**Background**

Wildlife reserves and site-security firms need to watch ground that is partly best crossed by air and partly best approached slowly and quietly. We want a battery-powered multirotor drone that also drives on wheels and carries a payload under its belly. Rangers and guards will carry it in ordinary vehicles. We sell direct to these organisations, with training and spares.

**Goals**

- Lift a 6 kg payload and hover with it for 10 minutes.
- Weigh no more than 30 kg ready to fly with the inert training payload, which is part of the supply.
- Give full thrust of twice the take-off weight, for gusts.
- Drive at 1.5 m/s, turn on the spot, and stay parked on a 15° slope with the power off.
- Survive a level touchdown at 1 m/s.
- Be packed, unpacked and given a fresh battery by hand, without tools.

**Constraints**

- Turning rotors stay within a 2 m square.
- Packed size: at most 850 mm long, 750 mm wide and 800 mm high.
- Payloads are up to 250 mm tall and must clear the ground by 120 mm. Those in use have a 32 mm socket with one flat, a 6 mm cross bolt and a five-pole M12 lead.
- The battery is 44.4 V nominal, to suit the users' chargers.
- It works outdoors, in light rain.
- We expect to build 100 a year. This is a premium product: function comes before cost, but tooling must pay for itself on small numbers.
- We have an assembly hall, a machine shop, printers and a flight-test area. Our suppliers cover composites, castings, mouldings, sheet metal, stock sections, textiles, electronics, motors and batteries.

**Design reasoning**

**What the brief loads**

Three cases size the structure.

- **Full thrust:** 150 N a rotor, 600 N in all.
- **Touchdown at 1 m/s:** I allow 900 N a wheel. With the 6 kg payload each wheel absorbs 37.5 × 1² / 8 = 4.7 J, so tyre and frame must give about 10 mm (2 × 4.7 / 900).
- **Turning on the spot:** the wheels scrub sideways.

**Lifting 6 kg for ten minutes**

1. **Four 700 mm rotors.** With 6 kg aboard each lifts 92 N and the aircraft draws about 122 A. Four fifths of a 30 Ah pack then last 24 / 122 × 60 = 11.8 minutes. Hover power rises as the diameter falls, so 500 mm rotors would give about 8.4 minutes. The sweep is 1.62 by 1.69 m.
2. **One rotor to an axis.** Coaxial pairs would survive a dead motor. But four more motors, controllers and blade pairs add 4 × 0.57 = 2.3 kg before any housing, and mass is the tightest target. A dead rotor therefore brings the aircraft down, and before release it must get a parachute that also stops the other rotors. Its mass and the lowest height at which it helps have to be worked out.
3. **Direct-drive 150 rpm/V motors.** Loaded hover takes 2.8 N m against 3 N m rated. Full thrust takes 4.5 N m against 6 N m peak, so it is for seconds only. At 5,250 rpm the back EMF is 35 V, which leaves room for a sagging 44.4 V pack.

**Folding arms past each other**

4. **Staggered arms.** Folded through 130°, the two arms on a side cross beside the fuselage. At one height they would collide. The front arms therefore sit low with standing motors and the rear arms 133 mm higher with hanging motors. Detachable arms would also pack small, but each would need a connector for 72 A. Folded, the aircraft is 642 mm wide over the wheels, about 755 mm long and 692 mm high. The price is a fixed folding order.
5. **A hook lever at each fold.** Full thrust bends the joint with 150 × 0.453 = 68 N m. A vertical pin holds one side; on the other a hook draws the faces together and stops 4° past dead centre. A sprung bolt secures the lever. An eccentric catch pin sets the tension, estimated at 1,200 N. Root and lever are 7075, the sleeve 6061. The root's face is cut back 0.5 mm between two 2 mm strips at its upper and lower edges. Flat faces, pressed together with 2,250 N, would begin to gape at about 2,250 × 0.043 / 6 = 16 N m, far below the 42 N m of loaded hover.
6. **Aluminium arm tubes, 38.1 × 1.2 mm.** At the sleeve's mouth the stress is 55.4 N m / 1,244 mm³ = 45 MPa. Carbon would save about 60 g an arm, but aluminium takes split clamps and cross pins without inserts.

**A box that carries arms and battery**

7. **Floor, deck and top plate joined by posts.** A front arm's 76 N m reaches floor and deck, 130 mm apart, as a 590 N couple. Deck and top plate are only 54 mm apart, so each rear post also runs down to the floor.
8. **Battery from the tail.** Loading from above would mean lifting off canopy, top plate and deck. The pack slides on acetal rails onto a keyed socket that floats on two rubber buffers. Two sprung pins click in. To remove it, the user swings two aerials aside and pulls the pins.

**Driving and landing**

9. **Fixed wheels steered by speed.** A 206 × 64 mm wheel turned 45° needs 57 mm more room inboard. With the same gap to the skid, that would make the aircraft 756 mm wide, over the 750 mm limit.
10. **Geared hub motors, 8.2 to 1.** Each gives 5.3 N m rated and 10.5 N m peak. Four push with 4 × 5.3 / 0.103 = 206 N. At a friction of 0.7, turning with 6 kg takes at most 0.7 × 92 × 260 / 289 × 0.103 = 6.0 N m a wheel, so it may rely on peak torque. Power-off brakes hold 127 N; a 15° slope pulls with 368 × sin 15° = 95 N.
11. **Skids on leaning legs, 31.75 × 1.2 mm tube.** Touchdown bends the skid beside the leg's foot with 900 × 168 / 848 = 178 MPa, against a yield of about 276 MPa. Cross tubes tie left and right.

**Payload and wiring**

12. **A keyed spigot under the belly.** Its flat lets a payload on one way only, and a stainless nut plate spreads the load. The mount's face is 397 mm up, so a 250 mm payload clears the ground by 147 mm. The inert dummy clears it by 135 mm, but at 397 − 135 = 262 mm it is taller than the brief's 250 mm: its rods and their bores must be made 12 mm shorter, which is still to be drawn. Its six acetal rods are bored from below, 44 mm wide and 98 mm deep; solid ones would add 6 × 0.21 = 1.3 kg.
13. **Leads inside the tubes.** Arm leads lie coiled in the tube and pay out round bell mouths as the arm folds. Wheel leads run down the legs, along the skids and into hollow axles. Plus and minus lugs differ in screw size, so they cannot be swapped on the power board.

**Making a hundred a year**

- Fuselage plates and brackets: 5052 sheet (the nut plate is 304), laser-cut, with simple bends. No tooling.
- Posts, clamps, roots and pods: milled from block, with inside corners rounded for the cutter. Many serve left and right.
- Motor bases, bells, shafts, wheel hubs and axles: turned, then milled or drilled.
- Tubes: sawn from stock; all but the legs are drilled.
- Canopy: formed ABS on one male tool, with 3° draft.
- Dome, nose housing, button box and the dummy's shells: sintered PA12, which needs no mould.
- Rims and tyres: moulded. One shape serves all four corners, so each mould makes 400 a year.
- Bought: motors, reducers, brakes, blades, bearings, battery, electronics, dowel pins and screws.

**Assembly and service**

1. Screw front and tail posts, standoffs, battery socket, main switch, wheel drivers and leg sockets to the floor plate.
2. Add rails and belly plate, then hull wall and tail panel.
3. Build the deck with rear posts, power board, avionics and radars, and screw it on.
4. Build the motors, screw them to their pods, join these to tubes and sleeves, pin the arms to their roots and fit the propellers. Connect the leads, then fit the top plate.
5. Fit canopy and payload, then legs, skids, cross tubes and wheels.
6. Slide in the battery.

A wheel comes off with two screws and an in-line plug. The canopy comes off with four screws and the antenna's lead.

**Check against the brief**

| Target | Verdict |
|---|---|
| 6 kg payload | Not yet shown: 2.8 of 3 N m in hover leaves 7% on a calculated torque. Motor temperature is to be tested, and the new motors need more rated torque in hand |
| 10 min hover | 11.8 min calculated; to be tested |
| 30 kg | Missed: 4 × 81 / 9.81 = 33 kg |
| Twice the weight in thrust | Missed: 1.85 with the dummy, 1.6 with 6 kg |
| 2 m square | Met: 1.62 by 1.69 m |
| Packed size | Met: 755 × 642 × 692 mm |
| 1.5 m/s | Met: 1.9 m/s at 180 rpm |
| Turn on the spot | To be tested; may need more than the rated torque with 6 kg |
| Park on 15° | Met: 127 N against 95 N |
| 1 m/s touchdown | To be tested, above all the 10 mm of give and the skid at its 12 mm lead hole, which relies on the leg's clamp around it |
| Packing and battery without tools | Met in layout; the lever's hand force, about 75 N, and the detents that hold the folded arms are to be tested |
| Payload height and clearance | Clearance met: 147 mm against 120 mm. Height missed by the dummy: 262 mm against 250 mm |
| Payload fit | Open: the flat is drawn 13 mm from the axis and the bolt 10 mm below the mount's face; both must be checked against the payloads in use |
| 44.4 V | Met |
| Light rain | To be tested; the motors are vented |
| Quiet approach | Not shown; the geared hubs' noise is to be measured |
| Cost | Not costed; whether the canopy tool and the rim and tyre moulds pay for themselves has to be worked out from suppliers' prices |

Carbon plates are the first way to recover mass, but on 2 kg of sheet they save under 1 kg; the rest of the 3 kg, and the parachute's mass, must be found part by part before release. Twice the weight with 6 kg takes 2 × 92 = 184 N a rotor at today's mass, so motors, blades and pack, and the battery socket and main switch with their 350 A peak, must be chosen again once the mass is known. A touchdown on one wheel is not covered. The fold joints gape at full thrust: hook and hinge pin press the faces together with about 1,200 + 1,200 × 27 / 31 = 2,250 N, and 2,250 × 0.0205 = 46 N m only just covers loaded hover (42 N m), provided that the hook's measured pull reaches the estimate, but not 68 N m. They must be made taller, so that the joint stays shut at the new motors' full thrust, up to 184 × 0.453 = 83 N m. This must be tested. None of these changes is in the model yet: it still has the lower fold joints, today's mass and today's motors, blades, pack, battery socket and main switch, and it lacks the parachute. M3 × 8 and M3 × 10 screws look alike, so each length comes in its own marked bag.

design.py (build123d, millimetres) builds the pieces and their assembly, and ends with product, the parts list, where each made piece names the folder of its shop programs. Its other words: bodies: what moves as one, the first standing still; joins: how the copies of a body hold; joints: a tree, each at 0 in the pose drawn; stops: copies that meet at the end of a range; couples: gears, screws, belts and cables; followers: pushed along until they touch; rolls: how it runs on the floor; springs: their two ends; cables: drawn only; order: each copy with the way it comes from, and how far; show: about six seconds of the product at work; along: threaded on before the wire is fixed; carries: the load of its use; yearly: how many are made in a year; spec: the ratings, loads, sizes and flows of such a product; drives: what moves each axis; tools: tool points with their payload; balances: it walks, flies, swims or balances. Part 1 of 4:

FILE: design.py
"""Air and ground multirotor on a driven wheel frame, with an inert belly payload.

Four rotors, staggered: the two rear arms sit high with hanging motors, the two front arms low with standing motors.
From either end each side looks like a coaxial pair, but the propellers cross: the hanging motor's turns 23 below the
standing motor's, a metre behind it. Y is forward; the tail faces -Y.

The stagger lets the arms fold past each other, one after the other: the front blades, the front arms, the rear arms
half way, the rear blades, the rear arms home. A detent holds each folded arm, and each wheel has a brake that closes without power.
"""
import contextlib
import functools
import math

from build123d import *


THICK, PLATE, SKIN = 3.04, 2.28, 1.21
BEND_R = 1.5
PITCH = {3: 0.5, 4: 0.7, 5: 0.8, 6: 1.0}
CLEAR = {3: 3.4, 4: 4.5, 5: 5.5, 6: 6.6}
LEAD_IN, SLIT, SAW_D = 0.5, 1.5, 40
PIN_D, DOWEL_D = 6, 3
PIN_HOLE, DOWEL_HOLE = PIN_D - 0.03, DOWEL_D - 0.02  # reamed for a press fit
BEARING_BORE, BEARING_D, BEARING_W = 12, 24, 6  # 6901

# Fuselage
HULL_X, NOSE_X = 129, 70
HULL_Y = 165  # half the length
FLOOR_TOP, POST_H, HEAD_H = 429, 130, 54
FLOOR_Z, DECK_Z = FLOOR_TOP - THICK, FLOOR_TOP + POST_H
DECK_TOP = DECK_Z + PLATE
TOP_Z = DECK_TOP + HEAD_H
DECK_X, EAR_X, BAY_X, LIP_Y = 143, 151, 80, 178
POST_W, POST_T, HEAD_T = 64, 14, 16  # front posts and the heads of the rear posts
POST_SCREW_V = 15
SHANK_V, SHANK_BLEND, SHANK_SCREW_V, SHOULDER_SCREW_V = 10, 5.8, (15.5, 26.5), (-POST_SCREW_V, -3.5)  # a rear post goes down through the deck to the floor
TAIL_POST_X, TAIL_POST_T, TAIL_PANEL_X, BAY_H = 86, 10, 82, 117
TAIL_POST_Y = -HULL_Y + SKIN + TAIL_POST_T / 2
TAIL_FOOT_X, TAIL_HEAD_X = 117, (94, 117)
TAIL_SCREWS = [(105, 125), (122.5, 88), (122.5, 43), (105, 6)]  # x, height above the floor plate
SIDE_SCREW_H, CHEEK_SCREW_H, CHEEK_SCREW_V = (20, 65, 110), 58, 10
CHEEK_V, CHEEK_T = 41, 4.76
STANDOFF_D, STANDOFF_TAP = 7.938, 10
FRAME_STANDOFFS, DECK_STANDOFFS = [(107, 48), (107, -48)], [(98, 84), (122, -25)]

# Belly and battery
BELLY_Z, BELLY_X, BELLY_Y = 414, 100, (-189, 72)
BELLY_TOP = BELLY_Z + THICK
BELLY_SQUARE, NUT_PLATE_T = 82, 4.76
RAIL_X, RAIL_SCREW_X, RAIL_SCREW_Y = 77, 95, (-172, -97, -11, 64)
SLED_X, SLED_PLAY = 85, 0.4
RAIL_RAMP, SLED_BEVEL = (14, 5.2), (1, 10)  # lead-ins: length and drop of a rail's ramp, edge and angle of the sled's nose
SLED_Z = FLOOR_Z - SLED_PLAY - THICK
BATTERY_W, BATTERY_H, BATTERY_L = 157, 118.5, 230
BATTERY_END = BATTERY_L - HULL_Y
BATTERY_SCREWS = [(60, -135), (60, 40)]
BAY_END = BATTERY_END + 0.8  # the floor plate stops a pack that is rammed home
PULL_PIN, PULL_D, PULL_TRAVEL, PULL_HOLE = (65, -177), 4, 4, 5.2
BELLY_BEVEL = (0.4, 20)  # edge and angle of the ramp that lifts the pull pins, so that the pack clicks in

# Electrics
BOARD_AT, BOARD_W, BOARD_L, BOARD_T, BOARD_R, BOARD_POST = (0, 30), 130, 120, 2.4, 4, 8
BOARD_HOLES = (59, 54)
INLET, ARM_PLUS, ARM_MINUS, SIGNAL_PLUG, WHEEL_PLUG, LAMP_PLUG = (17, 44), (41, 40), (56, 40), (48, 24), (55, 0), (40, 54)  # on the board, right half
PILOT_PLUGS, RADIO_PLUG, RADAR_PLUGS, PAYLOAD_PLUG = [(-16, -53), (-38, -53)], (20, -53), {1: (0, 24), -1: (0, -53)}, (-55, 12.5)
LUG_PITCH, TERMINAL_H = 13.6, 10
TRAY_AT, TRAY_W, DAMPER_PITCH, DAMPER_H = (0, -88), 84, 64, 15
PILOT_SIZE, PILOT_HOLES = (46, 66, 18), (18, 20)
RADIO_AT, RADIO_SIZE, RADIO_HOLE = (0, 62), (76, 44, 15), 30
DRIVER_X, DRIVER_SIZE, DRIVER_HOLE = 109, (18, 66, 50), 20
PLUG_SIZE, PLUG_H, POLE_X, POLE_D, POLE_DEPTH = (40, 12, 14), 22, 12, 7, 10
SOCKET_SIZE, BARREL_Y, BARREL_D, BARREL_H = (80, 24, 30), 30, 9, 18
BUFFER_X, BUFFER_D, BUFFER_STUD, BUFFER_SQUEEZE = 31, 15, 10, 0.4  # the socket floats on two buffers, which press the pack against its pull pins with 45 N
SWITCH_Y, SWITCH_SIZE, SWITCH_HOLE, SWITCH_TAP = 134, (64, 44, 34), 25, 10
PORT_AT, PORT_THREAD, PORT_TAIL = (-54, 134), 16, 15  # M12 socket for the payload's lead
MAIN_WAY, ARM_WAY, SIDE_WAY, TAIL_WAY = (0, 130), (60, 106), (106, 0), (110, -82)  # cable windows in the deck
FLOOR_GROMMET, NOSE_GROMMET = (7, 4.6, 10), (8, 5, 12)  # hole, bore, flange
GRIP_D, GRIP_T, GRIP_SEAT = 24, 3, 2.5
ARM_LEADS = {1: (4.5, 3, -1.5), -1: (4.5, -3, -1.5), 0: (2.5, 0, 4)}  # plus, minus and signal: diameter, place in the bore
RADAR_SIZE, RADAR_HOLES, RADAR_Z = (70, 66, 14), (24, 20), 40
BRACKET_Y, BRACKET_W, BRACKET_FOOT, BRACKET_H, BRACKET_SCREW = 197, 76, 28, 70, (32, 177)

# Canopy and dome
CANOPY_Z, CANOPY_H, CANOPY_WALL, CANOPY_DRAFT, CANOPY_EDGE = 555, 97, 2, 3, 8
CANOPY_X, CANOPY_Y = 147.5, 222  # the rim keeps its draft and doesn't roll in
CANOPY_PLAN = [(CANOPY_X, 128, 40), (68, 201, 20), (53, CANOPY_Y, 18)]
CROWN_ACROSS, CROWN_ALONG = 520, 5000
NOTCH_X, NOTCH_Y, NOTCH_H, NOTCH_R = 98, -112, 58, 7.5
PANEL_W, PANEL_H, PANEL_Z, PANEL_R, PANEL_LIP = 79, 75, 47, 4.5, 3
CANOPY_SCREW = (137, 22)
DOME_SCREW_R, DOME_WAY, GNSS_D = 31, 14, 52
DOME_TOP, DOME_R, DOME_FOOT_R, GNSS_H = 40, 34.5, 49, 16
GNSS_Z = DOME_TOP - 2 - GNSS_H
DOME_SEAL_R, DOME_SEAL_T, DOME_SEAL_GAP = (36, 42), 3, 2.2

# Tail and nose fittings
BUTTON_AT, BUTTON_BOX, BUTTON_SLOT = (100, 67), (32, 32, 16), (100, 102, 12, 25)
BUTTON_SCREW = 11
AERIAL_X, AERIAL_PLATE_H, AERIAL_PLATE_T, AERIAL_SCREW_H = -99, (11, 68), 6.35, (61, 18)
AERIALS = {"Link": (44, 38, 113, 21), "Telemetry": (26, 27, 98, 14)}  # height, stand-out, whip length, droop
ROD_AT, ROD_L = (111.5, -142), 201
NOSE_Z, NOSE_SIZE, LAMP_X, LAMP_D, CAMERA_D = 90, (136, 60, 24), 46, 26, 16
NOSE_SCREWS, NOSE_GRIP, CLINCH_HOLE = (22, 19), 5, 4.2

# Arms. In an arm's own frame u (X) runs outward from its root face, v (Y) toward its hinge, w (Z) along the hinge pin
ROOT_X, ROTOR_X, ARM_ANGLE = 100, 460, 45
ROOT_Y = HULL_Y + NOSE_X - ROOT_X
ARM_L = (ROTOR_X - ROOT_X) / math.cos(math.radians(ARM_ANGLE))
LOW_ARM_Z, HIGH_ARM_Z = 455, DECK_TOP + HEAD_H / 2
TUBE_D, TUBE_WALL, TUBE_PLAY = 38.1, 1.2, 0.1
FLANGE_W, FLANGE_H, FLANGE_T, FLANGE_BOLTS = 64, 50, 6, (25, 19)
NECK_V, ROOT_W, HINGE_R, PIVOT_R, WIRE_BORE = 18, 13, 7, 7.5, 20
BUTT_U, JOINT_U, HINGE, PIVOT, CATCH = 44, 56, (45.8, 31), (40, -27), (68, -27)
FOLD, LEVER_OPEN, LEVER_FLANK = 130, 35, 33
BUSH_D, BUSH_L, BUSH_FLANGE_D, BUSH_FLANGE = 8, 8, 12, 1
SLEEVE_R, HEAD_U, SLEEVE_U, TUBE_U, HEEL_V = 21.5, 72, 140, 76, 40.5
RIB_V, RIB_W, RIB_BLEND, PINCH_V, PINCH_U, SLEEVE_DOWEL_U = 30.5, 8, 7.5, 25.5, (120, 133), 90
SAW_V, SLEEVE_SAW_U = 37.5, 110
BELL_MOUTH_D, BELL_MOUTH_R, BELL_MOUTH_V, BELL_MOUTH_DEPTH = 15.875, 20, 22, 12  # the leads bend round it as the arm folds
LEVER_U, LEVER_W, LEVER_TAIL_W, LEVER_WEB, LEVER_GAP, KNEE_U = 190, 20, 10, 5.5, ROOT_W + 0.1, (81, 90, 124)
CATCH_U, CATCH_W, CATCH_D, JOURNAL_D, THROW = 79, 12.5, 10, 8, 0.5  # the eccentric catch pin sets the lock's tension
HOOK_W, HOOK_DRAW, OVER_CENTRE = 11.5, 0.045, 4  # the hook is drawn unstretched, and so into its pin: it pulls with 1200 N
SAFETY_D, SAFETY_U, SAFETY_TRAVEL, THUMB_U, THUMB_L = 6.35, (76, 94), 3.6, 87, 20  # the lever's safety bolt
ROLLER_D, ROLLER_L, ROLLER_TRAVEL, DETENT_U, DETENT_W = 8, 20, 3.3, 89, 9.5  # the detent that holds a folded arm
LOBE_R, LOBE_AT, LOBE_ANGLE, LOBE_END, LAND = 2.5, 7.5, 107, 174, (5.8, 11)
DETENT_SPRING = {"wire": 3, "outer": 15, "active_coils": 4.5, "free_length": 29.4, "fitted_length": 26.5}  # 300 N open, 480 N folded
SAFETY_SPRING = {"wire": 0.6, "outer": 6, "active_coils": 5, "free_length": 15, "fitted_length": 11}  # 6 N shut, 11 N drawn back

# Pods, motors and propellers. Origin on the rotor axis, at the arm's height; Z toward the propeller
POD_R, POD_BACK, POD_TOP, POD_NOSE, POD_NECK, POD_END, POD_SEAT = 45, -21, 18.5, 50, -56, -125, -52
POD_PINCH_U, POD_DOWEL_U, POD_SAW_U = (-118, -107), -66, -90
POD_ROOM_R, POD_ROOM_Z, POD_WELL_R, POD_WELL_Z, POD_WAY = 41, -7, 31, -18, 28
POD_GROOVE_U, POD_GROOVE_DEPTH, POD_DIMPLE_D = -112.5, 0.6, 2.5
POD_DIMPLES = [(u, RIB_V, 14) for u in (-53, -48, -43)]
FIN_GAP, FIN_Z, FIN_R, FIN_L = 2.4, -10, 36, 10.5
FIN_ANGLES = [s * a for s in (1, -1) for a in (*range(57, 124, 6), 33)]
FIN_U, FIN_V = range(-99, -58, 5), 20.5
MOTOR_BOLT_R, MOTOR_R, ESC_SIZE, ESC_HOLE = 35, 44, (44, 30, 14), 15
NAV_SIZE, NAV_HOLE = (40, 30, 12), 13
BASE_Z, BEARING_Z, STATOR_Z, BELL_Z = 14.5, (20, 44), (27, 47), (21.8, 53, 59.5)
PHASE_HOLE = (25, 0)
PROP_PCD, PROP_PILOT = 23, 10  # standard seat of a 28 inch propeller
VENT_R, VENT_D = 28, 20
HUB_BAR_Z, HUB_TOP, HUB_R, HUB_BAR_W, COVER_T = 67, 72, 19, 24, 4.76
BLADE_PIVOT, BLADE_ROOT_T, BLADE_NECK, BLADE_FOLD = 30, 10, 22, 121.4
BLADE_PITCH, BLADE_BOLT_HOLE = 234, 5.2
BLADE_SLEEVE_D, BLADE_SLEEVE_SEAT = 10, 2  # a blade pulls at its sleeve with 2100 N; the bolt only clamps hub, sleeve and cover
WASHER_D, WASHER_T, WAVE_GAP = 18, 1, 0.7  # the wave washer sets the folding friction
BLADE_ROWS = [(63, 27, 8.5, 2), (80, 44, 7, 5), (110, 56, 6, 5), (150, 58, 5, 5), (200, 53, 4.2, 5), (250, 45, 3.4, 5), (300, 34, 2.6, 4.5), (335, 22, 1.8, 3.5), (350, 9, 1.2, 1)]  # radius, chord, thickness, nose height

# Landing gear
GEAR_D, GEAR_WALL, LEG_LEAN = 31.75, 1.2, 18
SKID_X, SKID_Z, WHEEL_R = 222, 150, 103
LEG_Y, AXLE_Y, SKID_L = 72, 260, 620
LEG_RUN = (FLOOR_Z - SKID_Z) / math.cos(math.radians(LEG_LEAN))
LEG_TOP_X = SKID_X - LEG_RUN * math.sin(math.radians(LEG_LEAN))
CLAMP_R, CLAMP_LUG, CLAMP_LUG_W, CLAMP_SCREW_X, CLAMP_SAW_X = 17.7, 26.5, 6, 22, 33.5
SOCKET_BASE, SOCKET_SEAT, SOCKET_L, SOCKET_HALF, SOCKET_PINCH = 15, 12, 48, 28, (-32, -42)
SOCKET_SCREWS = [(x, y) for x in (-11.5, 2) for y in (-22, 22)]
TEE_R, TEE_SEAT, TEE_L, TEE_HALF, TEE_PINCH, TEE_SKID_PINCH = 18.2, 20, 66, 20, (43, 55), (12, -22)
RING_X, RING_T, RING_R, SADDLE_HALF, SADDLE_PINCH = (-22, 19), 6, 26.5, 15, (20.5, 8)
GEAR_WAY, DROP_X = 12, -4
LINER_D, LINER_BORE, LINER_SPAN = 12.7, 7.9, (13.5, 30.5)  # hose that lines the wheel leads' holes, from the axis of its tube
SKID_END_R, SKID_END_L, SKID_END_GRIP = 28.5, 42, 30
ADAPTER_R, ADAPTER_T, ADAPTER_L, ADAPTER_SEAT, ADAPTER_SCREW_R = 26, 5, 18, 12, 21.5
CROSS_HALF = SKID_X + RING_X[1] + RING_T
WHEEL_X = CROSS_HALF + ADAPTER_T

# Wheels. Origin on the adapter's face
TYRE_Z, TYRE_W, TYRE_SHOULDER, RIM_R = 37, 64, 94, 81
GROOVES, GROOVE_W, GROOVE_DEPTH = 24, 13, 2.5
AXLE_FLATS, AXLE_TAIL, AXLE_BORE, AXLE_COLLAR, AXLE_TIP = 10, -25, 5.5, (17, 41.5), 67
SHELL_R, SHELL_Z, HUB_FLANGE_R, HUB_BOLT_R, HUB_BOLTS = 44, 18, 54.5, 50.5, 6
RIM_Z, WHEEL_STATOR_Z, SUN_Z, GEAR_Z, OUTER_BEARING_Z = (21, 25), (21, 33), (49, 53.5), (54, 58.5), 61.5
GEAR_MODULE, GEAR_TEETH, RING_GEAR_D, PLANET_PIN_D = 0.75, (24, 42, 18, 84), 74, 6  # sun, both steps of a planet, ring: 8.2 to 1
RING_GEAR_PRESS = 0.1  # on the diameter: the aluminium shell still grips the steel ring at 80 C
GEAR_SEAT_R = (RING_GEAR_D - RING_GEAR_PRESS) / 2
BRAKE_D, BRAKE_Z, BRAKE_GAP = 35.5, (27.5, 39.5), 0.2
WHEEL_PLUG_D, WHEEL_PLUG_L, WHEEL_PLUG_AT = 10, 40, (0, 4.5, -102)

# Payload: an inert dummy of the tube cluster and the capture canister, without any mechanism
MOUNT_W, MOUNT_H, MOUNT_SCREW, MOUNT_GRIP, SPIGOT_D, SPIGOT_L, LOCK_Z = 50, 17, 19, 8.5, 32, 22, 387
LOCK_PADS, SPIGOT_FLAT = (-25.5, 25), 13  # the flat lets a payload on one way only
LOAD_Y, LOAD_W, LOAD_L, LOAD_CORNER = -15, 178, 120, 22
LOAD_Z = (135, 257, 290, 313, 349, BELLY_Z - MOUNT_H)  # rod ends, block, seam, shoulder, box, neck
ROD_D, ROD_PITCH, ROD_SEAT = 53, 59, 4
ROD_BORE_R, ROD_BORE_DEPTH = 22, 98  # from below, to save mass; it ends short of the rod's thread
LOAD_SCREWS = (ROD_PITCH / 2, 51)
CANISTER_SCREWS, CANISTER_DIP = (33, (322, 340)), 45

UP = (Align.CENTER, Align.CENTER, Align.MIN)
X, Y, Z = Vector(1, 0, 0), Vector(0, 1, 0), Vector(0, 0, 1)


def both(points):
    """The points and their mirror images across X = 0."""
    return [(s * p[0], *p[1:]) for p in points for s in (1, -1)]


def four(x, y):
    return [(x, y), (-x, y), (-x, -y), (x, -y)]


def polar(r, degrees):
    return r * math.cos(math.radians(degrees)), r * math.sin(math.radians(degrees))


def beside(centre, r, degrees, across=0):
    (a, b), (c, d) = polar(r, degrees), polar(across, degrees + 90)
    return centre[0] + a + c, centre[1] + b + d


def circle_of(r, count, start=0):
    return [polar(r, start + k * 360 / count) for k in range(count)]


def level(points, z):
    return [(*p, z) for p in points]


def mirrored(half):
    """A closed outline from its right half, which runs toward +Y."""
    return [*half, *[(-p[0], *p[1:]) for p in reversed(half)]]


def facing(point, way, x_dir=None):
    return Plane(point, x_dir=x_dir, z_dir=way).location


def outline(corners, plane=Plane.XY):
    """A sketch through corners (x, y) or (x, y, radius)."""
    if sum(a[0] * b[1] - a[1] * b[0] for a, b in zip(corners, [*corners[1:], corners[0]])) < 0:
        corners = corners[::-1]
    with BuildSketch(plane) as sketch:
        Polygon(*[c[:2] for c in corners], align=None)
        for c in corners:
            if len(c) > 2:
                fillet(sketch.vertices().sort_by_distance((*c[:2], 0))[0], c[2])
    return sketch.sketch


def turn(profile):
    revolve(outline(profile, Plane.XZ), Axis.Z)


def boss(points, way, d, length, mode=Mode.ADD):
    with Locations(*[facing(p, way) for p in points]):
        Cylinder(d / 2, length, align=UP, mode=mode)


def drill(points, way, d, depth):
    boss(points, way, d, depth, Mode.SUBTRACT)


def tap(points, way, m, depth):
    """Blind tapped holes: the thread, and the core drilled three pitches deeper."""
    drill(points, way, m, depth)
    drill(points, way, m - PITCH[m], depth + 3 * PITCH[m])


def seat(point, way, d, depth):
    """A bore with a lead-in."""
    across = Plane(point, z_dir=way)
    section = [(0, 0), (d / 2 + LEAD_IN, 0), (d / 2, LEAD_IN), (d / 2, depth), (0, depth)]
    revolve(outline(section, Plane(point, x_dir=across.x_dir, z_dir=-across.y_dir)), Axis(point, way), mode=Mode.SUBTRACT)


def lead_in(points, way, d):
    with Locations(*[facing(p, way) for p in points]):
        Cone(d / 2 + LEAD_IN, d / 2, LEAD_IN, align=UP, mode=Mode.SUBTRACT)


def slit(start, end, plane):
    """The cut of a slitting saw whose arbor runs from start to end."""
    with BuildSketch(plane) as sketch:
        SlotCenterPoint((Vector(start) + Vector(end)) / 2, end, SAW_D)
    extrude(sketch.sketch, SLIT / 2, both=True, mode=Mode.SUBTRACT)


def brick(xs, ys, zs, mode=Mode.ADD):
    with Locations((sum(xs) / 2, sum(ys) / 2, sum(zs) / 2)):
        Box(abs(xs[1] - xs[0]), abs(ys[1] - ys[0]), abs(zs[1] - zs[0]), mode=mode)


def rounded(size, r, at=(0, 0), plane=Plane.XY):
    """A sketch of rounded rectangles, at one place or a list of them."""
    with BuildSketch(plane) as sketch:
        with Locations(*(at if isinstance(at, list) else [at])):
            RectangleRounded(*size[:2], r)
    return sketch.sketch


def pierce(points, d, thickness):
    drill(level(points, 0), Z, d, thickness)


def on_root(u, v):
    """A point of the right front root's plan, in the fuselage's frame."""
    (ux, uy), (vx, vy) = polar(u, ARM_ANGLE), polar(v, ARM_ANGLE - 90)
    return ROOT_X + ux + vx, ROOT_Y + uy + vy


FRONT_POST_SCREWS = both([on_root(-SKIN - POST_T / 2, v) for v in (POST_SCREW_V, -POST_SCREW_V)])
REAR_POST_HEADS, REAR_POST_SHOULDERS, REAR_POST_FEET = [both([(x, -y) for x, y in (on_root(-HEAD_T / 2, v) for v in spots)])
                                                        for spots in ((POST_SCREW_V, -POST_SCREW_V), SHOULDER_SCREW_V, SHANK_SCREW_V)]
TAIL_FEET, TAIL_HEADS = both([(TAIL_FOOT_X, TAIL_POST_Y)]), both([(x, TAIL_POST_Y) for x in TAIL_HEAD_X])
RAIL_SCREWS = both([(RAIL_SCREW_X, y) for y in RAIL_SCREW_Y])
LEG_SCREWS = both([(LEG_TOP_X + x, s * LEG_Y + y) for s in (1, -1) for x, y in SOCKET_SCREWS])
LEG_WAYS = four(LEG_TOP_X - 9.6, LEG_Y)
NOSE_WAYS = [(x, HULL_Y, NOSE_Z) for x in (-LAMP_X, 0, LAMP_X)]
DRIVER_SCREWS = four(DRIVER_X, DRIVER_HOLE)
POLE_Z, BUFFER_Y = SLED_Z + THICK + PLUG_H, BATTERY_END + SOCKET_SIZE[1]
BUFFER_H = BUFFER_D - BUFFER_SQUEEZE
SOCKET_BRACKET_Y = BUFFER_Y + BUFFER_H
SWITCH_SCREWS = both([(SWITCH_HOLE, SWITCH_Y)])
BOARD_POSTS = [(BOARD_AT[0] + x, BOARD_AT[1] + y) for x, y in four(*BOARD_HOLES)]
DAMPERS = [(TRAY_AT[0] + x, TRAY_AT[1] + y) for x, y in four(DAMPER_PITCH / 2, DAMPER_PITCH / 2)]
RADIO_SCREWS = both([(RADIO_HOLE, RADIO_AT[1])])
ROOT_BOLTS = four(*FLANGE_BOLTS)
MOTOR_BOLTS, PROP_BOLTS = circle_of(MOTOR_BOLT_R, 4, 45), circle_of(PROP_PCD / 2, 4, 45)
BLADE_BOLTS, WHEEL_BOLTS = both([(BLADE_PIVOT, 0)]), circle_of(HUB_BOLT_R, HUB_BOLTS)
ROD_SPOTS = [(i * ROD_PITCH, LOAD_Y + j * ROD_PITCH / 2) for i in (-1, 0, 1) for j in (-1, 1)]
LOAD_BOLTS = [(x, LOAD_Y + y) for x, y in four(*LOAD_SCREWS)]


# ---- Fuselage ----

def bevel(y, way, edge, angle):
    """A ramp across a plate, rising from its edge at y toward way."""
    run = (THICK - edge) / math.tan(math.radians(angle))
    extrude(outline([(y, edge), (y, THICK), (y + way * run, THICK)], Plane.YZ), BELLY_X, both=True, mode=Mode.SUBTRACT)


def make_floor_plate():
    edge = HULL_X + 2
    ears = [p for y in (-LEG_Y, LEG_Y) for p in ((edge, y - 38, 4), (EAR_X, y - 29, 4), (EAR_X, y + 29, 4))]
    half = [(BAY_X, -LIP_Y, 2), (edge, -LIP_Y, 4), *ears[:3], (edge, 38 - LEG_Y, 4), *ears[3:], (HULL_X - 1, 109, 4), (NOSE_X + 1, HULL_Y + 1, 4)]
    with BuildPart() as plate:
        extrude(outline([*mirrored(half), (-BAY_X, BAY_END, 2), (BAY_X, BAY_END, 2)]), THICK)
        pierce(FRONT_POST_SCREWS + REAR_POST_FEET + TAIL_FEET + LEG_SCREWS + both(FRAME_STANDOFFS) + SWITCH_SCREWS, CLEAR[4], THICK)
        pierce([PORT_AT], PORT_THREAD + 0.2, THICK)
        pierce(RAIL_SCREWS + DRIVER_SCREWS, CLEAR[3], THICK)
        pierce(LEG_WAYS, FLOOR_GROMMET[0], THICK)
        pierce(both([ROD_AT]), CLEAR[6], THICK)
    return plate.part


def make_deck():
    tongue = BRACKET_W / 2 + 2
    half = [(tongue, -BRACKET_Y, 3), (tongue, -HULL_Y, 3), (HULL_X + 2, -HULL_Y, 3), (HULL_X + 2, -130, 6), (DECK_X, -110, 6),
            (DECK_X, 104, 10), (NOSE_X + 6, HULL_Y + 2, 6), (tongue, HULL_Y + 2, 3), (tongue, BRACKET_Y, 3)]
    with BuildPart() as plate:
        extrude(outline(mirrored(half)), PLATE)
        pierce(FRONT_POST_SCREWS + TAIL_HEADS + REAR_POST_SHOULDERS + both(FRAME_STANDOFFS + DECK_STANDOFFS) + DAMPERS, CLEAR[4], PLATE)
        pierce(BOARD_POSTS + four(*BRACKET_SCREW) + four(*CANOPY_SCREW), CLEAR[3], PLATE)
        for size, at in (((64, 40), MAIN_WAY), ((30, 28), both([ARM_WAY])), ((22, 56), both([SIDE_WAY])), ((22, 24), both([TAIL_WAY])),
                         ((96, 88), BOARD_AT), ((44, 84), TRAY_AT)):
            extrude(rounded(size, 8, at), PLATE, mode=Mode.SUBTRACT)
        near, far = SHANK_V - SHANK_BLEND - 0.5, POST_W / 2 + 0.5
        slot = [on_root(u, v) for u, v in ((0.5, near), (0.5, far), (-HEAD_T - 0.5, far), (-HEAD_T - 0.5, near))]
        for s in (1, -1):
            extrude(outline([(s * x, -y, 0.5) for x, y in slot]), PLATE, mode=Mode.SUBTRACT)
    return plate.part


def make_top_plate():
    half = [(76, -160, 6), (122, -114, 6), (130, -25, 12), (106, 94, 8)]
    with BuildPart() as plate:
        extrude(outline(mirrored(half)), PLATE)
        pierce(REAR_POST_HEADS + both(DECK_STANDOFFS), CLEAR[4], PLATE)
        pierce(RADIO_SCREWS, CLEAR[3], PLATE)
        extrude(outline(mirrored([(56, -128, 10), (102, -84, 10), (102, -30, 10), (90, 28, 10)])), PLATE, mode=Mode.SUBTRACT)
    return plate.part


def make_belly_plate():
    with BuildPart() as plate:
        extrude(rounded((2 * BELLY_X, BELLY_Y[1] - BELLY_Y[0]), 5, (0, sum(BELLY_Y) / 2)), THICK)
        bevel(BELLY_Y[0], 1, *BELLY_BEVEL)
        pierce(RAIL_SCREWS, CLEAR[3], THICK)
        pierce(four(BELLY_SQUARE / 2, BELLY_SQUARE / 2) + four(MOUNT_SCREW, MOUNT_SCREW), CLEAR[4], THICK)
        pierce(both([(PULL_PIN[0], PULL_PIN[1] + (PULL_HOLE - PULL_D - 0.1) / 2)]), PULL_HOLE, THICK)  # the pins bear on their rear walls
        extrude(rounded((64, 92), 8, both([(38, -114)])), THICK, mode=Mode.SUBTRACT)
    return plate.part


def make_nut_plate():
    a, b = BELLY_SQUARE / 2 + 7, MOUNT_SCREW + 7
    side = [(a, 12 - a, 3), (b, 6 - b, 6), (b, b - 6, 6), (a, a - 12, 3), (a, a, 6)]
    with BuildPart() as plate:
        extrude(outline([(x * c - y * s, x * s + y * c, r) for c, s in ((1, 0), (0, 1), (-1, 0), (0, -1)) for x, y, r in side]), NUT_PLATE_T)
        pierce(four(BELLY_SQUARE / 2, BELLY_SQUARE / 2) + four(MOUNT_SCREW, MOUNT_SCREW), 4, NUT_PLATE_T)
        pierce([(0, 0)], 34, NUT_PLATE_T)
    return plate.part


def make_battery_rail():
    """It has a ramp at both ends, and so serves on either side."""
    half, height = (RAIL_SCREW_Y[-1] - RAIL_SCREW_Y[0]) / 2 + 6, FLOOR_Z - BELLY_TOP
    spots = [y - (RAIL_SCREW_Y[0] + RAIL_SCREW_Y[-1]) / 2 for y in RAIL_SCREW_Y]
    ledge, (run, drop) = SLED_Z - BELLY_TOP, RAIL_RAMP
    with BuildPart() as rail:
        brick((RAIL_X, BELLY_X), (-half, half), (0, height))
        extrude(outline(mirrored([(half - run, ledge), (half, ledge - drop), (half, height)]), Plane.YZ), SLED_X + SLED_PLAY, mode=Mode.SUBTRACT)
        pierce([(RAIL_SCREW_X, y) for y in spots], CLEAR[3], height)
    return rail.part


def make_battery_sled():
    x, y = PULL_PIN
    half = [(x - 16, -HULL_Y, 2), (x - 10, y - 8, 4), (x + 10, y - 8, 4), (SLED_X, -HULL_Y, 3), (SLED_X, BATTERY_END - 10, 6), (SLED_X - 3, BATTERY_END, 2)]
    with BuildPart() as sled:
        extrude(outline(mirrored(half)), THICK)
        bevel(BATTERY_END, -1, *SLED_BEVEL)
        pierce(both(BATTERY_SCREWS), CLEAR[4], THICK)
        pierce(both([PULL_PIN]), 8, THICK)
        extrude(rounded((104, 98), 10, [(0, -104), (0, 4)]), THICK, mode=Mode.SUBTRACT)
    return sled.part


HULL_LINE = mirrored([(HULL_X, SKIN - HULL_Y), (HULL_X, HULL_Y + NOSE_X - HULL_X), (NOSE_X, HULL_Y)])
HULL_GAP = 0.2


def make_hull_wall():
    inset = SKIN * math.tan(math.radians(ARM_ANGLE / 2))
    (x, tail), (_, knee) = HULL_LINE[:2]
    outer = mirrored([(x, tail), (x, knee, BEND_R + SKIN), (NOSE_X, HULL_Y, BEND_R + SKIN)])
    inner = mirrored([(x - SKIN, tail), (x - SKIN, knee - inset, BEND_R), (NOSE_X - inset, HULL_Y - SKIN, BEND_R)])
    arm_z = LOW_ARM_Z - FLOOR_TOP
    with BuildPart() as wall:
        extrude(outline(outer + inner[::-1], Plane.XY.offset(HULL_GAP)), POST_H - 2 * HULL_GAP)
        for s in (1, -1):
            drill([(s * x, TAIL_POST_Y, h) for h in SIDE_SCREW_H], (-s, 0, 0), CLEAR[3], 2 * SKIN)
            for d, spots in ((CLEAR[4], [(v, arm_z + w) for v, w in ROOT_BOLTS]), (WIRE_BORE, [(0, arm_z)]), (CLEAR[3], [(CHEEK_SCREW_V, CHEEK_SCREW_H)])):
                drill([(s * on_root(0, v)[0], on_root(0, v)[1], h) for v, h in spots], (-s, -1, 0), d, 2 * SKIN)
        drill([(a, HULL_Y, NOSE_Z + b) for a, b in four(*NOSE_SCREWS)], -Y, CLINCH_HOLE, 2 * SKIN)
        drill(NOSE_WAYS, -Y, NOSE_GROMMET[0], 2 * SKIN)
    return wall.part


BUTTON_SCREWS = [(BUTTON_AT[0] + 4, BUTTON_AT[1] + s * BUTTON_SCREW) for s in (1, -1)]
AERIAL_SPOTS = [(AERIAL_X, a[0]) for a in AERIALS.values()]
AERIAL_SCREWS = [(AERIAL_X + 2, h) for h in AERIAL_SCREW_H]


def make_tail_panel():
    """Seen from behind, it bridges the battery's bay."""
    half = [(TAIL_PANEL_X, BAY_H, 2), (TAIL_PANEL_X, HULL_GAP, 1), (HULL_X, HULL_GAP, 1), (HULL_X, POST_H - HULL_GAP, 1)]
    with BuildPart() as panel:
        extrude(outline(mirrored(half)), SKIN)
        extrude(rounded(BUTTON_SLOT[2:], 1.5, BUTTON_SLOT[:2]), SKIN, mode=Mode.SUBTRACT)
        pierce(both(TAIL_SCREWS) + BUTTON_SCREWS + AERIAL_SCREWS, CLEAR[3], SKIN)
        pierce(AERIAL_SPOTS, CLEAR[6], SKIN)
    return panel.part


def make_aerial_plate():
    low, high = AERIAL_PLATE_H
    with BuildPart() as plate:
        extrude(rounded((21, high - low), 2, (AERIAL_X + 2.5, (low + high) / 2)), AERIAL_PLATE_T)
        pierce(AERIAL_SPOTS, 6, AERIAL_PLATE_T)
        pierce(AERIAL_SCREWS, CLEAR[3], AERIAL_PLATE_T)
    return plate.part


def make_front_post():
    arm_z = LOW_ARM_Z - FLOOR_TOP
    with BuildPart() as post:
        brick((-POST_T, 0), (-POST_W / 2, POST_W / 2), (0, POST_H))
        extrude(rounded((48, 51), 8, (0, 90), Plane.YZ), -POST_T, mode=Mode.SUBTRACT)
        drill([(0, 0, arm_z)], -X, WIRE_BORE, POST_T)
        drill([(0, v, arm_z + w) for v, w in ROOT_BOLTS], -X, 4, POST_T)
        drill([(0, v, CHEEK_SCREW_H) for v in (CHEEK_SCREW_V, -CHEEK_SCREW_V)], -X, 3, POST_T)
        for z, way in ((0, Z), (POST_H, -Z)):
            tap([(-POST_T / 2, v, z) for v in (POST_SCREW_V, -POST_SCREW_V)], way, 4, 9)
    return post.part


def make_cheek_plate():
    """A peaked doubler that straddles the flange of a front arm's root."""
    side, top = FLANGE_W / 2 + 0.2, LOW_ARM_Z - FLOOR_TOP + FLANGE_H / 2 + 0.2
    edge = [(side, 2, 1), (CHEEK_V, 2, 2), (CHEEK_V, top + 3, 6), (CHEEK_SCREW_V, CHEEK_SCREW_H + 8, 12), (-CHEEK_V, top + 2, 10), (-CHEEK_V, 2, 2), (-side, 2, 1), (-side, top, 6), (side, top, 6)]
    with BuildPart() as cheek:
        extrude(outline(edge), CHEEK_T)
        pierce([(CHEEK_SCREW_V, CHEEK_SCREW_H)], CLEAR[3], CHEEK_T)
    return cheek.part


def make_tail_post():
    outer, half = HULL_X - SKIN, TAIL_POST_T / 2
    with BuildPart() as post:
        brick((TAIL_POST_X, outer), (-half, half), (0, POST_H))
        extrude(rounded((27, 102), 5, (104, 65), Plane.XZ), half, both=True, mode=Mode.SUBTRACT)
        drill([(x, -half, h) for x, h in TAIL_SCREWS], Y, 3, TAIL_POST_T)
        tap([(outer, 0, h) for h in SIDE_SCREW_H], -X, 3, 6.5)
        tap([(TAIL_FOOT_X, 0, 0)], Z, 4, 9)
        tap([(x, 0, POST_H) for x in TAIL_HEAD_X], -Z, 4, 9)
    return post.part


REAR_POST_FOOT = FLOOR_TOP - HIGH_ARM_Z
REAR_POST_TAPS = [([(0, v, z) for v in spots], way) for spots, z, way in (((POST_SCREW_V, -POST_SCREW_V), HEAD_H / 2, -Z), (SHOULDER_SCREW_V, -HEAD_H / 2, Z), (SHANK_SCREW_V, REAR_POST_FOOT, Z))]


def make_rear_post():
    """It takes its arm's bending to top plate, deck and floor. The left one is the right one turned round."""
    side, top = POST_W / 2, HEAD_H / 2
    section = [(-side, top), (-side, -top), (SHANK_V, -top, SHANK_BLEND), (SHANK_V, REAR_POST_FOOT), (side, REAR_POST_FOOT), (side, top)]
    with BuildPart() as post:
        extrude(outline(section, Plane.YZ), HEAD_T / 2, both=True)
        extrude(rounded((12, POST_H - 36), 5.8, ((SHANK_V + side) / 2, REAR_POST_FOOT + POST_H / 2), Plane.YZ), HEAD_T / 2, both=True, mode=Mode.SUBTRACT)
        drill([(HEAD_T / 2, 0, 0)], -X, WIRE_BORE, HEAD_T)
        drill([(HEAD_T / 2, v, w) for v, w in ROOT_BOLTS], -X, 4, HEAD_T)
        for points, way in REAR_POST_TAPS:
            tap(points, way, 4, 9)
    return post.part


def standoff(length):
    with BuildPart() as post:
        Cylinder(STANDOFF_D / 2, length, align=UP)
        tap([(0, 0, 0)], Z, 4, STANDOFF_TAP)
        tap([(0, 0, length)], -Z, 4, STANDOFF_TAP)
    return post.part


def make_frame_standoff():
    return standoff(POST_H)


def make_deck_standoff():
    return standoff(HEAD_H)


def make_avionics_tray():
    with BuildPart() as tray:
        extrude(rounded((TRAY_W, TRAY_W), 9), PLATE)
        pierce(four(DAMPER_PITCH / 2, DAMPER_PITCH / 2), CLEAR[4], PLATE)
        pierce(four(*PILOT_HOLES), CLEAR[3], PLATE)
        pierce([(0, 0)], 30, PLATE)
    return tray.part


def make_power_board():
    with BuildPart() as board:
        extrude(rounded((BOARD_W, BOARD_L), BOARD_R), BOARD_T)
        pierce(four(*BOARD_HOLES), 3.2, BOARD_T)
    return board.part


BRACKET_BEND_R = 2.5
SOCKET_BRACKET = (SOCKET_SIZE[0], SWITCH_Y + SWITCH_SIZE[1] / 2 - SOCKET_BRACKET_Y, 28)  # width, foot, height


def angle_plate(width, foot, height):
    """Its foot lies behind its upright, toward -Y."""
    section = [(-foot, 0), (0, 0, BRACKET_BEND_R + PLATE), (0, height), (-PLATE, height), (-PLATE, PLATE, BRACKET_BEND_R), (-foot, PLATE)]
    extrude(outline(section, Plane.YZ), width / 2, both=True)


def make_radar_bracket():
    with BuildPart() as bracket:
        angle_plate(BRACKET_W, BRACKET_FOOT, BRACKET_H)
        pierce(both([(BRACKET_SCREW[0], BRACKET_SCREW[1] - BRACKET_Y)]), CLEAR[3], PLATE)
        drill([(x, 0, RADAR_Z + z) for x, z in four(*RADAR_HOLES)], -Y, CLEAR[3], PLATE)
        drill([(0, 0, RADAR_Z)], -Y, 36, PLATE)
    return bracket.part


def make_socket_bracket():
    with BuildPart() as bracket:
        angle_plate(*SOCKET_BRACKET)
        pierce(both([(SWITCH_HOLE, SOCKET_BRACKET_Y - SWITCH_Y)]), CLEAR[4], PLATE)
        drill(both([(BUFFER_X, 0, POLE_Z - FLOOR_TOP)]), -Y, CLEAR[4], PLATE)
    return bracket.part


# ---- Canopy, dome and fittings ----

@functools.cache
def canopy_body(inset=0.0, below=0.0):
    """The canopy's solid form, inset from its outer face and carried on below its rim."""
    lean = math.tan(math.radians(CANOPY_DRAFT))
    half = [(x, -y, r) for x, y, r in reversed(CANOPY_PLAN)] + CANOPY_PLAN
    with BuildPart() as body:
        with BuildSketch(Plane.XY.offset(-below)):
            add(outline(mirrored(half)))
            if inset or below:
                offset(amount=below * lean - inset)
        extrude(amount=CANOPY_H + below + 5, taper=CANOPY_DRAFT)
        with Locations(Location((0, 0, CANOPY_H - CROWN_ALONG), (0, 90, 0))):
            Torus(CROWN_ALONG - CROWN_ACROSS, CROWN_ACROSS - inset, mode=Mode.INTERSECT)
        fillet(body.faces().filter_by(GeomType.TORUS).edges().filter_by(lambda e: e.center().Z > CANOPY_H / 2), CANOPY_EDGE - inset)
    return body.part


DOME_SCREWS = circle_of(DOME_SCREW_R, 3, 90)


def make_canopy():
    notch = [(NOTCH_X, -10), (CANOPY_X + 10, -10), (CANOPY_X + 10, NOTCH_H), (NOTCH_X, NOTCH_H, NOTCH_R)]
    with BuildPart() as canopy:
        add(canopy_body())
        add(canopy_body(CANOPY_WALL, 1), mode=Mode.SUBTRACT)
        for s in (1, -1):
            extrude(outline([(s * c[0], *c[1:]) for c in notch], Plane.XZ.offset(-NOTCH_Y)), CANOPY_Y, mode=Mode.SUBTRACT)
            extrude(rounded((PANEL_W, PANEL_H), PANEL_R, (0, PANEL_Z), Plane.XZ.offset(s * CANOPY_Y)), -s * 9, mode=Mode.SUBTRACT)
        drill(level(DOME_SCREWS, CANOPY_H), -Z, CLEAR[3], 8)
        drill([(0, 0, CANOPY_H)], -Z, DOME_WAY, 8)
    return canopy.part


def make_sensor_panel():
    with BuildPart() as panel:
        extrude(rounded((PANEL_W - 0.6, PANEL_H - 0.6), PANEL_R), CANOPY_WALL - 0.3)
        extrude(rounded((PANEL_W + 2 * PANEL_LIP, PANEL_H + PANEL_LIP - 0.6), PANEL_R, (0, -PANEL_LIP / 2)), -1.6)
    return panel.part


def make_canopy_block():
    x, y = CANOPY_SCREW
    wall = CANOPY_X - CANOPY_WALL - (DECK_TOP - CANOPY_Z) * math.tan(math.radians(CANOPY_DRAFT))
    with BuildPart() as block:
        extrude(outline([(x - 5, 0), (wall, 0), (wall - 24 * math.tan(math.radians(CANOPY_DRAFT)), 24), (x + 3, 24), (x - 5, 12)], Plane.XZ), y + 8, both=True)
        drill([(x, y, 0), (x, -y, 0)], Z, 4, 7.5)  # for M3 heat-set inserts
    return block.part


def on_crown(inner, outer, low, high):
    """A ring that follows the canopy's crown, between two heights above it."""
    with BuildPart() as band:
        turn([(inner, -10), (outer, -10), (outer, 10), (inner, 10)])
        for height, mode in ((high, Mode.INTERSECT), (low, Mode.SUBTRACT)):
            with Locations((0, 0, height - CANOPY_H)):
                add(canopy_body(), mode=mode)
    return band.part


def make_dome():
    with BuildPart() as dome:
        with BuildSketch(Plane.XZ):
            with BuildLine():
                flare = ThreePointArc((DOME_FOOT_R, 0), (41.5, 7), (38.5, 16))
                Polyline(flare @ 1, (DOME_R, DOME_TOP), (0, DOME_TOP), (0, DOME_TOP - 2), (DOME_R - 2, DOME_TOP - 2), (DOME_SEAL_R[0], 15), (DOME_SEAL_R[0], -4), (DOME_FOOT_R, -4), flare @ 0)
            make_face()
        revolve(axis=Axis.Z)
        fillet(dome.faces().sort_by(Axis.Z)[-1].edges(), 2.5)
        boss(level(DOME_SCREWS, -4), Z, 8, DOME_TOP + 3)
        drill(level(DOME_SCREWS, -4), Z, 2.3, 14)
        with Locations((0, 0, 0.3 - CANOPY_H)):  # room for the formed sheet to run thick
            add(canopy_body(), mode=Mode.SUBTRACT)
        add(on_crown(DOME_SEAL_R[0] - 0.5, DOME_SEAL_R[1] + 0.5, -1, DOME_SEAL_GAP), mode=Mode.SUBTRACT)
    return dome.part


def make_button_box():
    w, h, depth = BUTTON_BOX
    screws = [(x - BUTTON_AT[0], z - BUTTON_AT[1], 0) for x, z in BUTTON_SCREWS]
    with BuildPart() as box:
        extrude(rounded((w, h), 2), depth)
        fillet(box.faces().sort_by(Axis.Z)[-1].edges(), 1)
        extrude(rounded((w - 4, h - 4), 1), depth - 2, mode=Mode.SUBTRACT)
        boss(screws, Z, 7, depth - 1)
        drill(screws, Z, 2.3, 10)
        drill([(0, 0, 0)], Z, 7.2, depth)
        drill([(-3, 0, 8)], Y, 4, h)
    return box.part


def make_nose_housing():
    w, h, depth = NOSE_SIZE
    lamps = both([(LAMP_X, 0, 0)])
    with BuildPart() as nose:
        extrude(outline(mirrored([(w / 2 - 12, -h / 2, 5), (w / 2, -h / 2 + 14, 5), (w / 2, h / 2, 3)])), depth)
        chamfer(nose.faces().sort_by(Axis.Z)[-1].edges(), 2)
        extrude(outline(mirrored([(w / 2 - 13, 2 - h / 2, 4), (w / 2 - 2, -h / 2 + 15, 4), (w / 2 - 2, h / 2 - 2, 1)])), depth - 3, mode=Mode.SUBTRACT)
        boss([(x, y, depth - 10) for x, y, _ in lamps], Z, LAMP_D + 8, 13)
        boss([(0, 0, depth - 10)], Z, CAMERA_D + 6, 11)
        for s in (1, -1):  # a brow over each lamp
            extrude(outline([(s * x, y) for x, y in ((27, 15), (34, 18), (62, 20), (62, 23), (33, 21), (26, 18))], Plane.XY.offset(depth)), 5)
        chin = mirrored([(48, -h / 2), (27, -13), (27, -3), (12, -13)])
        extrude(outline(chin, Plane.XY.offset(depth)), -1, mode=Mode.SUBTRACT)
        boss(level(four(*NOSE_SCREWS), 0), Z, 9.5, depth - 2)
        drill(level(four(*NOSE_SCREWS), 0), Z, CLEAR[3], depth)
        drill(level(four(*NOSE_SCREWS), NOSE_GRIP), Z, 6.2, depth)
        drill(lamps, Z, LAMP_D, depth + 3)
        drill([(0, 0, 0)], Z, CAMERA_D, depth + 3)
    return nose.part


# ---- Folding arms ----

FOLD_R, CATCH_V, WEB_V = JOINT_U - HINGE[0], CATCH[1] + THROW, PIVOT[1] - PIVOT_R - 0.3
ROLLER_U = HINGE[0] + HINGE_R + ROLLER_D / 2
DETENT_SEAT = ROLLER_U + ROLLER_D / 2 + DETENT_SPRING["fitted_length"]
SAFETY_SEAT = SAFETY_U[1] + SAFETY_SPRING["fitted_length"]
DETENT_BORE, SAFETY_BORE, SAFETY_HOLE = DETENT_SPRING["outer"] + 0.5, 6.5, 7
FORK_LEAD, EAR_W = (2, 2 * math.tan(math.radians(30))), ROOT_W + BUSH_FLANGE + 0.05


def detent_cam():
    """Round the hinge bush: a round, a ramp up to the lobe, and the notch behind it. There the roller presses the folded arm on its stop with 3 N m."""
    ramp = LOBE_ANGLE - math.degrees(math.acos((HINGE_R - LOBE_R) / LOBE_AT))
    with BuildSketch() as sketch:
        with BuildLine():
            base = CenterArc(HINGE, HINGE_R, 0, ramp)
            lobe = CenterArc(beside(HINGE, LOBE_AT, LOBE_ANGLE), LOBE_R, ramp, LOBE_END - ramp)
            Line(base @ 1, lobe @ 0)
            notch = TangentArc(lobe @ 1, beside(HINGE, FOLD_R, FOLD, LAND[0]), tangent=lobe % 1)
            Polyline(notch @ 1, beside(HINGE, FOLD_R, FOLD, LAND[0] + 2), HINGE, base @ 0)
        make_face()
    return sketch.sketch


def bell_mouth(way):
    """Opens the cable way toward the hinge, in the joint face that looks along way."""
    u = JOINT_U - way * BELL_MOUTH_DEPTH
    with BuildSketch(Plane.YZ.offset(u)) as sketch:
        with Locations((BELL_MOUTH_V - BELL_MOUTH_R, 0)):
            Circle(BELL_MOUTH_D / 2)
    revolve(sketch.sketch, Axis((u, BELL_MOUTH_V, 0), way * Z), 90, mode=Mode.SUBTRACT)


def make_arm_root():
    side, front, nose = PIVOT[1] - PIVOT_R, PIVOT[0] + PIVOT_R, HINGE[0] + HINGE_R
    knee = PIVOT[0] - PIVOT_R * math.tan(math.radians(LEVER_FLANK / 2))  # the flank behind it stops the open lever
    plan = [(FLANGE_T / 2, -FLANGE_W / 2 + 6), (FLANGE_T, -FLANGE_W / 2 + 6), (FLANGE_T, side + (knee - FLANGE_T) * math.tan(math.radians(LEVER_FLANK)), 4.2), (knee, side, PIVOT_R),
            (front, side, PIVOT_R - 0.1), (front, -NECK_V, 4.2), (JOINT_U, -NECK_V), (JOINT_U, NECK_V), (nose, NECK_V + 6, 6), (nose, HINGE[1]), HINGE,
            beside(HINGE, FOLD_R, FOLD, LAND[0] + 2), (*beside(HINGE, FOLD_R, FOLD, LAND[1]), 2), (26, NECK_V, 8),
            (FLANGE_T, NECK_V, 4.2), (FLANGE_T, FLANGE_W / 2 - 6), (FLANGE_T / 2, FLANGE_W / 2 - 6)]
    with BuildPart() as root:
        extrude(rounded((FLANGE_W, FLANGE_H), 6, plane=Plane.YZ), FLANGE_T)
        extrude(outline(plan), ROOT_W, both=True)
        extrude(detent_cam(), ROOT_W, both=True)
        brick((BUTT_U, JOINT_U), (-NECK_V, NECK_V), (-SLEEVE_R, SLEEVE_R))  # the butt, as tall as the sleeve that is drawn against it
        brick((JOINT_U - 0.5, JOINT_U + 1), (-FLANGE_W / 2, FLANGE_W / 2), (2 - SLEEVE_R, SLEEVE_R - 2), Mode.SUBTRACT)  # it bears only along its upper and lower edges
        drill([(0, v, w) for v, w in ROOT_BOLTS], X, CLEAR[4], FLANGE_T)
        drill([(0, 0, 0)], X, WIRE_BORE, JOINT_U)
        bell_mouth(1)
        drill([(0, 0, 0)], X, GRIP_D + 0.5, GRIP_SEAT)
        for spot, d in ((HINGE, BUSH_D), (PIVOT, PIN_HOLE)):
            drill([(*spot, ROOT_W)], -Z, d, 2 * ROOT_W)
            lead_in([(*spot, ROOT_W)], -Z, d)
            lead_in([(*spot, -ROOT_W)], Z, d)
    return root.part

def make_cable_grip():
    """Squeezed between root and post, it holds the arm's leads and keeps rain out of the fuselage. The leads go in through its slits."""
    with BuildPart() as grip:
        Cylinder(GRIP_D / 2, GRIP_T, align=UP)
        for d, v, w in ARM_LEADS.values():
            pierce([(v, w)], d - 0.2, GRIP_T)
            with Locations(Location((v, w, 0), (0, 0, math.degrees(math.atan2(w, v))))):
                Box(GRIP_D / 2, 0.4, GRIP_T, align=(Align.MIN, Align.CENTER, Align.MIN), mode=Mode.SUBTRACT)
    return grip.part


def barrel(r, lugs, blend, plane):
    """The section of a clamp: a ring with lugs (x from, x to, half height), blended into it."""
    with BuildSketch(plane) as sketch:
        Circle(r)
        for start, end, half in lugs:
            with Locations(((start + end) / 2, 0)):
                Rectangle(abs(end - start), 2 * half)
        if blend:
            fillet(sketch.vertices().filter_by(lambda p: abs(math.hypot(p.X, p.Y) - r) < 1e-4 and 1 < abs(p.Y) < r - 1), blend)
    return sketch.sketch


def make_arm_sleeve():
    ear_r, lug = HEEL_V - HINGE[1], WEB_V + 0.3
    back = HINGE[0] - ear_r
    pinch = [(u, PINCH_V) for u in PINCH_U]
    with BuildPart() as sleeve:
        for end, lugs, blend in ((HEAD_U, (0, HEEL_V, SLEEVE_R), 0), (CATCH_U, (0, lug, CATCH_W), 3.3), (DETENT_U, (0, HEEL_V, DETENT_W), RIB_BLEND), (SLEEVE_U, (0, RIB_V, RIB_W), RIB_BLEND)):
            extrude(barrel(SLEEVE_R, [lugs], blend, Plane.YZ.offset(JOINT_U)), end - JOINT_U)
        for s in (1, -1):
            ears = [(JOINT_U, HEEL_V), (back, HEEL_V, ear_r - 0.1), (back, HEEL_V - 2 * ear_r, ear_r - 0.1), (JOINT_U, HEEL_V - 2 * ear_r)]
            extrude(outline(ears, Plane.XY.offset(s * EAR_W)), s * (SLEEVE_R - EAR_W))
            extrude(outline([(back, s * EAR_W), (back + FORK_LEAD[0], s * EAR_W), (back, s * (EAR_W + FORK_LEAD[1]))], Plane.XZ), -HEEL_V, mode=Mode.SUBTRACT)
            extrude(outline([(JOINT_U + 4, HEEL_V), (HEAD_U, HEEL_V - 12), (HEAD_U, HEEL_V)], Plane.XY.offset(s * DETENT_W)), s * SLEEVE_R, mode=Mode.SUBTRACT)
        waist = [(DETENT_U, SLEEVE_R + 0.2, 6), (PINCH_U[0] - 7, SLEEVE_R + 0.2, 6), (PINCH_U[0] - 7, HEEL_V), (DETENT_U, HEEL_V)]
        ramp = [(CATCH_U - 3.5, lug), (CATCH_U, lug), (CATCH_U, lug + 3.5)]  # it pushes the safety bolt back as the lever shuts
        for corners in (waist, ramp):
            extrude(outline(corners), SLEEVE_R, both=True, mode=Mode.SUBTRACT)
        seat((SLEEVE_U, 0, 0), -X, TUBE_D + TUBE_PLAY, SLEEVE_U - TUBE_U)
        drill([(JOINT_U, 0, 0)], X, WIRE_BORE, TUBE_U - JOINT_U)
        bell_mouth(-1)
        with BuildSketch(Plane.YZ.offset(JOINT_U)):  # the roller's guide
            with Locations((HINGE[1], 0)):
                SlotOverall(ROLLER_L + 6, ROLLER_D + 0.2, rotation=90)
        extrude(amount=ROLLER_U + ROLLER_D / 2 + ROLLER_TRAVEL - JOINT_U, mode=Mode.SUBTRACT)
        drill([(JOINT_U, HINGE[1], 0)], X, DETENT_BORE, DETENT_SEAT - JOINT_U)
        for spot, top, d in ((HINGE, SLEEVE_R, PIN_HOLE), ((CATCH[0], CATCH_V), CATCH_W, CATCH_D)):
            drill([(*spot, top)], -Z, d, 2 * top)
            lead_in([(*spot, top)], -Z, d)
        drill([(JOINT_U, CATCH_V, 0)], X, 5, CATCH[0] - JOINT_U)
        drill([(CATCH_U, CATCH_V, 0)], -X, SAFETY_HOLE, CATCH_U - SAFETY_U[0] + 0.5)
        drill([(SLEEVE_DOWEL_U, 0, SLEEVE_R)], -Z, DOWEL_HOLE, 5)
        slit((SLEEVE_U + SAW_D, SAW_V), (SLEEVE_SAW_U, SAW_V), Plane.XY)
        drill(level(pinch, RIB_W), Z, 7.5, SLEEVE_R)
        drill(level(pinch, 0), Z, CLEAR[4], SLEEVE_R)
        drill(level(pinch, 0), -Z, 4, SLEEVE_R)
    return sleeve.part


LEVER_BACK, CHEEK_EDGE, THUMB_SLOT = WEB_V - LEVER_WEB, PIVOT[1] + PIVOT_R, 3.175
THUMB_STROKE = (THUMB_U + (THUMB_SLOT - DOWEL_D) / 2, THUMB_U + SAFETY_TRAVEL - (THUMB_SLOT - DOWEL_D) / 2)


def make_lock_lever():
    """Its hook draws the joint tight and ends past dead centre, so that the arm's load pulls it shut. 75 N at the tail shut it, and the safety bolt drops in."""
    lie, heel, (fork, knee, tail) = -SLEEVE_R - 0.05, PIVOT[0] - 10.5, KNEE_U
    wall, mouth, floor = JOURNAL_D / 2 - HOOK_DRAW, CHEEK_EDGE - CATCH[1], -JOURNAL_D / 2 - 0.5
    tooth, heel_side = [(CATCH[0] + (r - mouth * math.sin(math.radians(OVER_CENTRE))) / math.cos(math.radians(OVER_CENTRE)), CHEEK_EDGE) for r in (wall, wall - HOOK_W)]
    hook = [(*tooth, 1.5), (*beside(CATCH, wall, OVER_CENTRE, floor), 4.3), (*beside(CATCH, wall - HOOK_W, OVER_CENTRE, floor), 4.3), (*heel_side, 1.5)]
    plan = [(heel, LEVER_BACK, 10), (knee + 3, LEVER_BACK, 8), (tail, lie - 4, 30), (LEVER_U - 18, lie - 4, 20), (LEVER_U, lie - 7.5, 1), (LEVER_U, lie - 3.8, 1),
            (LEVER_U - 18, lie, 20), (fork - 2.5, lie, 4.3), (fork - 6, CHEEK_EDGE, 3), *hook, (heel, CHEEK_EDGE, 7)]
    with BuildPart() as lever:
        extrude(outline(plan), LEVER_W, both=True)
        for s in (1, -1):
            taper = [(knee, s * LEVER_W), (knee + LEVER_W - LEVER_TAIL_W, s * LEVER_TAIL_W), (LEVER_U, s * LEVER_TAIL_W), (LEVER_U, s * LEVER_W)]
            extrude(outline(taper, Plane.XZ), -LEVER_BACK, mode=Mode.SUBTRACT)
            extrude(outline([(CHEEK_EDGE - LEAD_IN, s * LEVER_GAP), (CHEEK_EDGE, s * LEVER_GAP), (CHEEK_EDGE, s * (LEVER_GAP + LEAD_IN))], Plane.YZ), fork - 4, mode=Mode.SUBTRACT)
        for end, depth in ((fork, -WEB_V), (PIVOT[0] - 6, -LEVER_BACK)):
            extrude(outline([(0, -LEVER_GAP), (end, -LEVER_GAP, 3.3), (end, LEVER_GAP, 3.3), (0, LEVER_GAP)], Plane.XZ), depth, mode=Mode.SUBTRACT)
        drill([(*PIVOT, LEVER_W)], -Z, PIN_D + 0.03, 2 * LEVER_W)
        lead_in([(*PIVOT, LEVER_W)], -Z, PIN_D + 0.03)
        drill([(fork, CATCH_V, 0)], X, SAFETY_BORE, SAFETY_SEAT - fork)
        with BuildSketch(Plane.XZ.offset(-CATCH_V)):
            SlotCenterPoint((sum(THUMB_STROKE) / 2, 0), (THUMB_STROKE[1], 0), THUMB_SLOT)
        extrude(amount=CATCH_V - LEVER_BACK, mode=Mode.SUBTRACT)
    return lever.part


CATCH_PIN_R, DRIVER_SLOT = CATCH_D / 2 - 0.02, (1.587, 1.5)


def make_catch_pin():
    """A screwdriver turns it until the lever shuts hard; a set screw in the joint face then locks it."""
    with BuildPart() as pin:
        Cylinder(CATCH_PIN_R, 2 * CATCH_W)
        with Locations((0, -THROW)):
            Cylinder(JOURNAL_D / 2, 2 * LEVER_W)
        for s in (1, -1):
            brick((-CATCH_D, CATCH_D), (-THROW - DRIVER_SLOT[0] / 2, -THROW + DRIVER_SLOT[0] / 2), (s * (LEVER_W - DRIVER_SLOT[1]), s * LEVER_W), Mode.SUBTRACT)
    return pin.part


SAFETY_L = SAFETY_U[1] - SAFETY_U[0]
SAFETY_PROFILE = [(0, 0), (SAFETY_D / 2 - 0.8, 0), (SAFETY_D / 2, 0.8), (SAFETY_D / 2, SAFETY_L - 0.3), (SAFETY_D / 2 - 0.3, SAFETY_L), (0, SAFETY_L)]


def make_safety_bolt():
    with BuildPart() as bolt:
        turn(SAFETY_PROFILE)
        drill([(0, -SAFETY_D, THUMB_U - SAFETY_U[0])], Y, DOWEL_HOLE, 2 * SAFETY_D)
    return bolt.part


def coil(spring):
    return ring(spring["outer"] - 2 * spring["wire"], spring["outer"], spring["fitted_length"])


def make_detent_spring():
    return coil(DETENT_SPRING)


def make_safety_spring():
    return coil(SAFETY_SPRING)


TUBE_L = ARM_L + POD_SEAT - TUBE_U
TUBE_DOWELS = (SLEEVE_DOWEL_U - TUBE_U, TUBE_L + POD_DOWEL_U - POD_SEAT)


def tube(d, wall, start, end):
    """A tube along X."""
    boss([(start, 0, 0)], X, d, end - start)
    drill([(start, 0, 0)], X, d - 2 * wall, end - start)
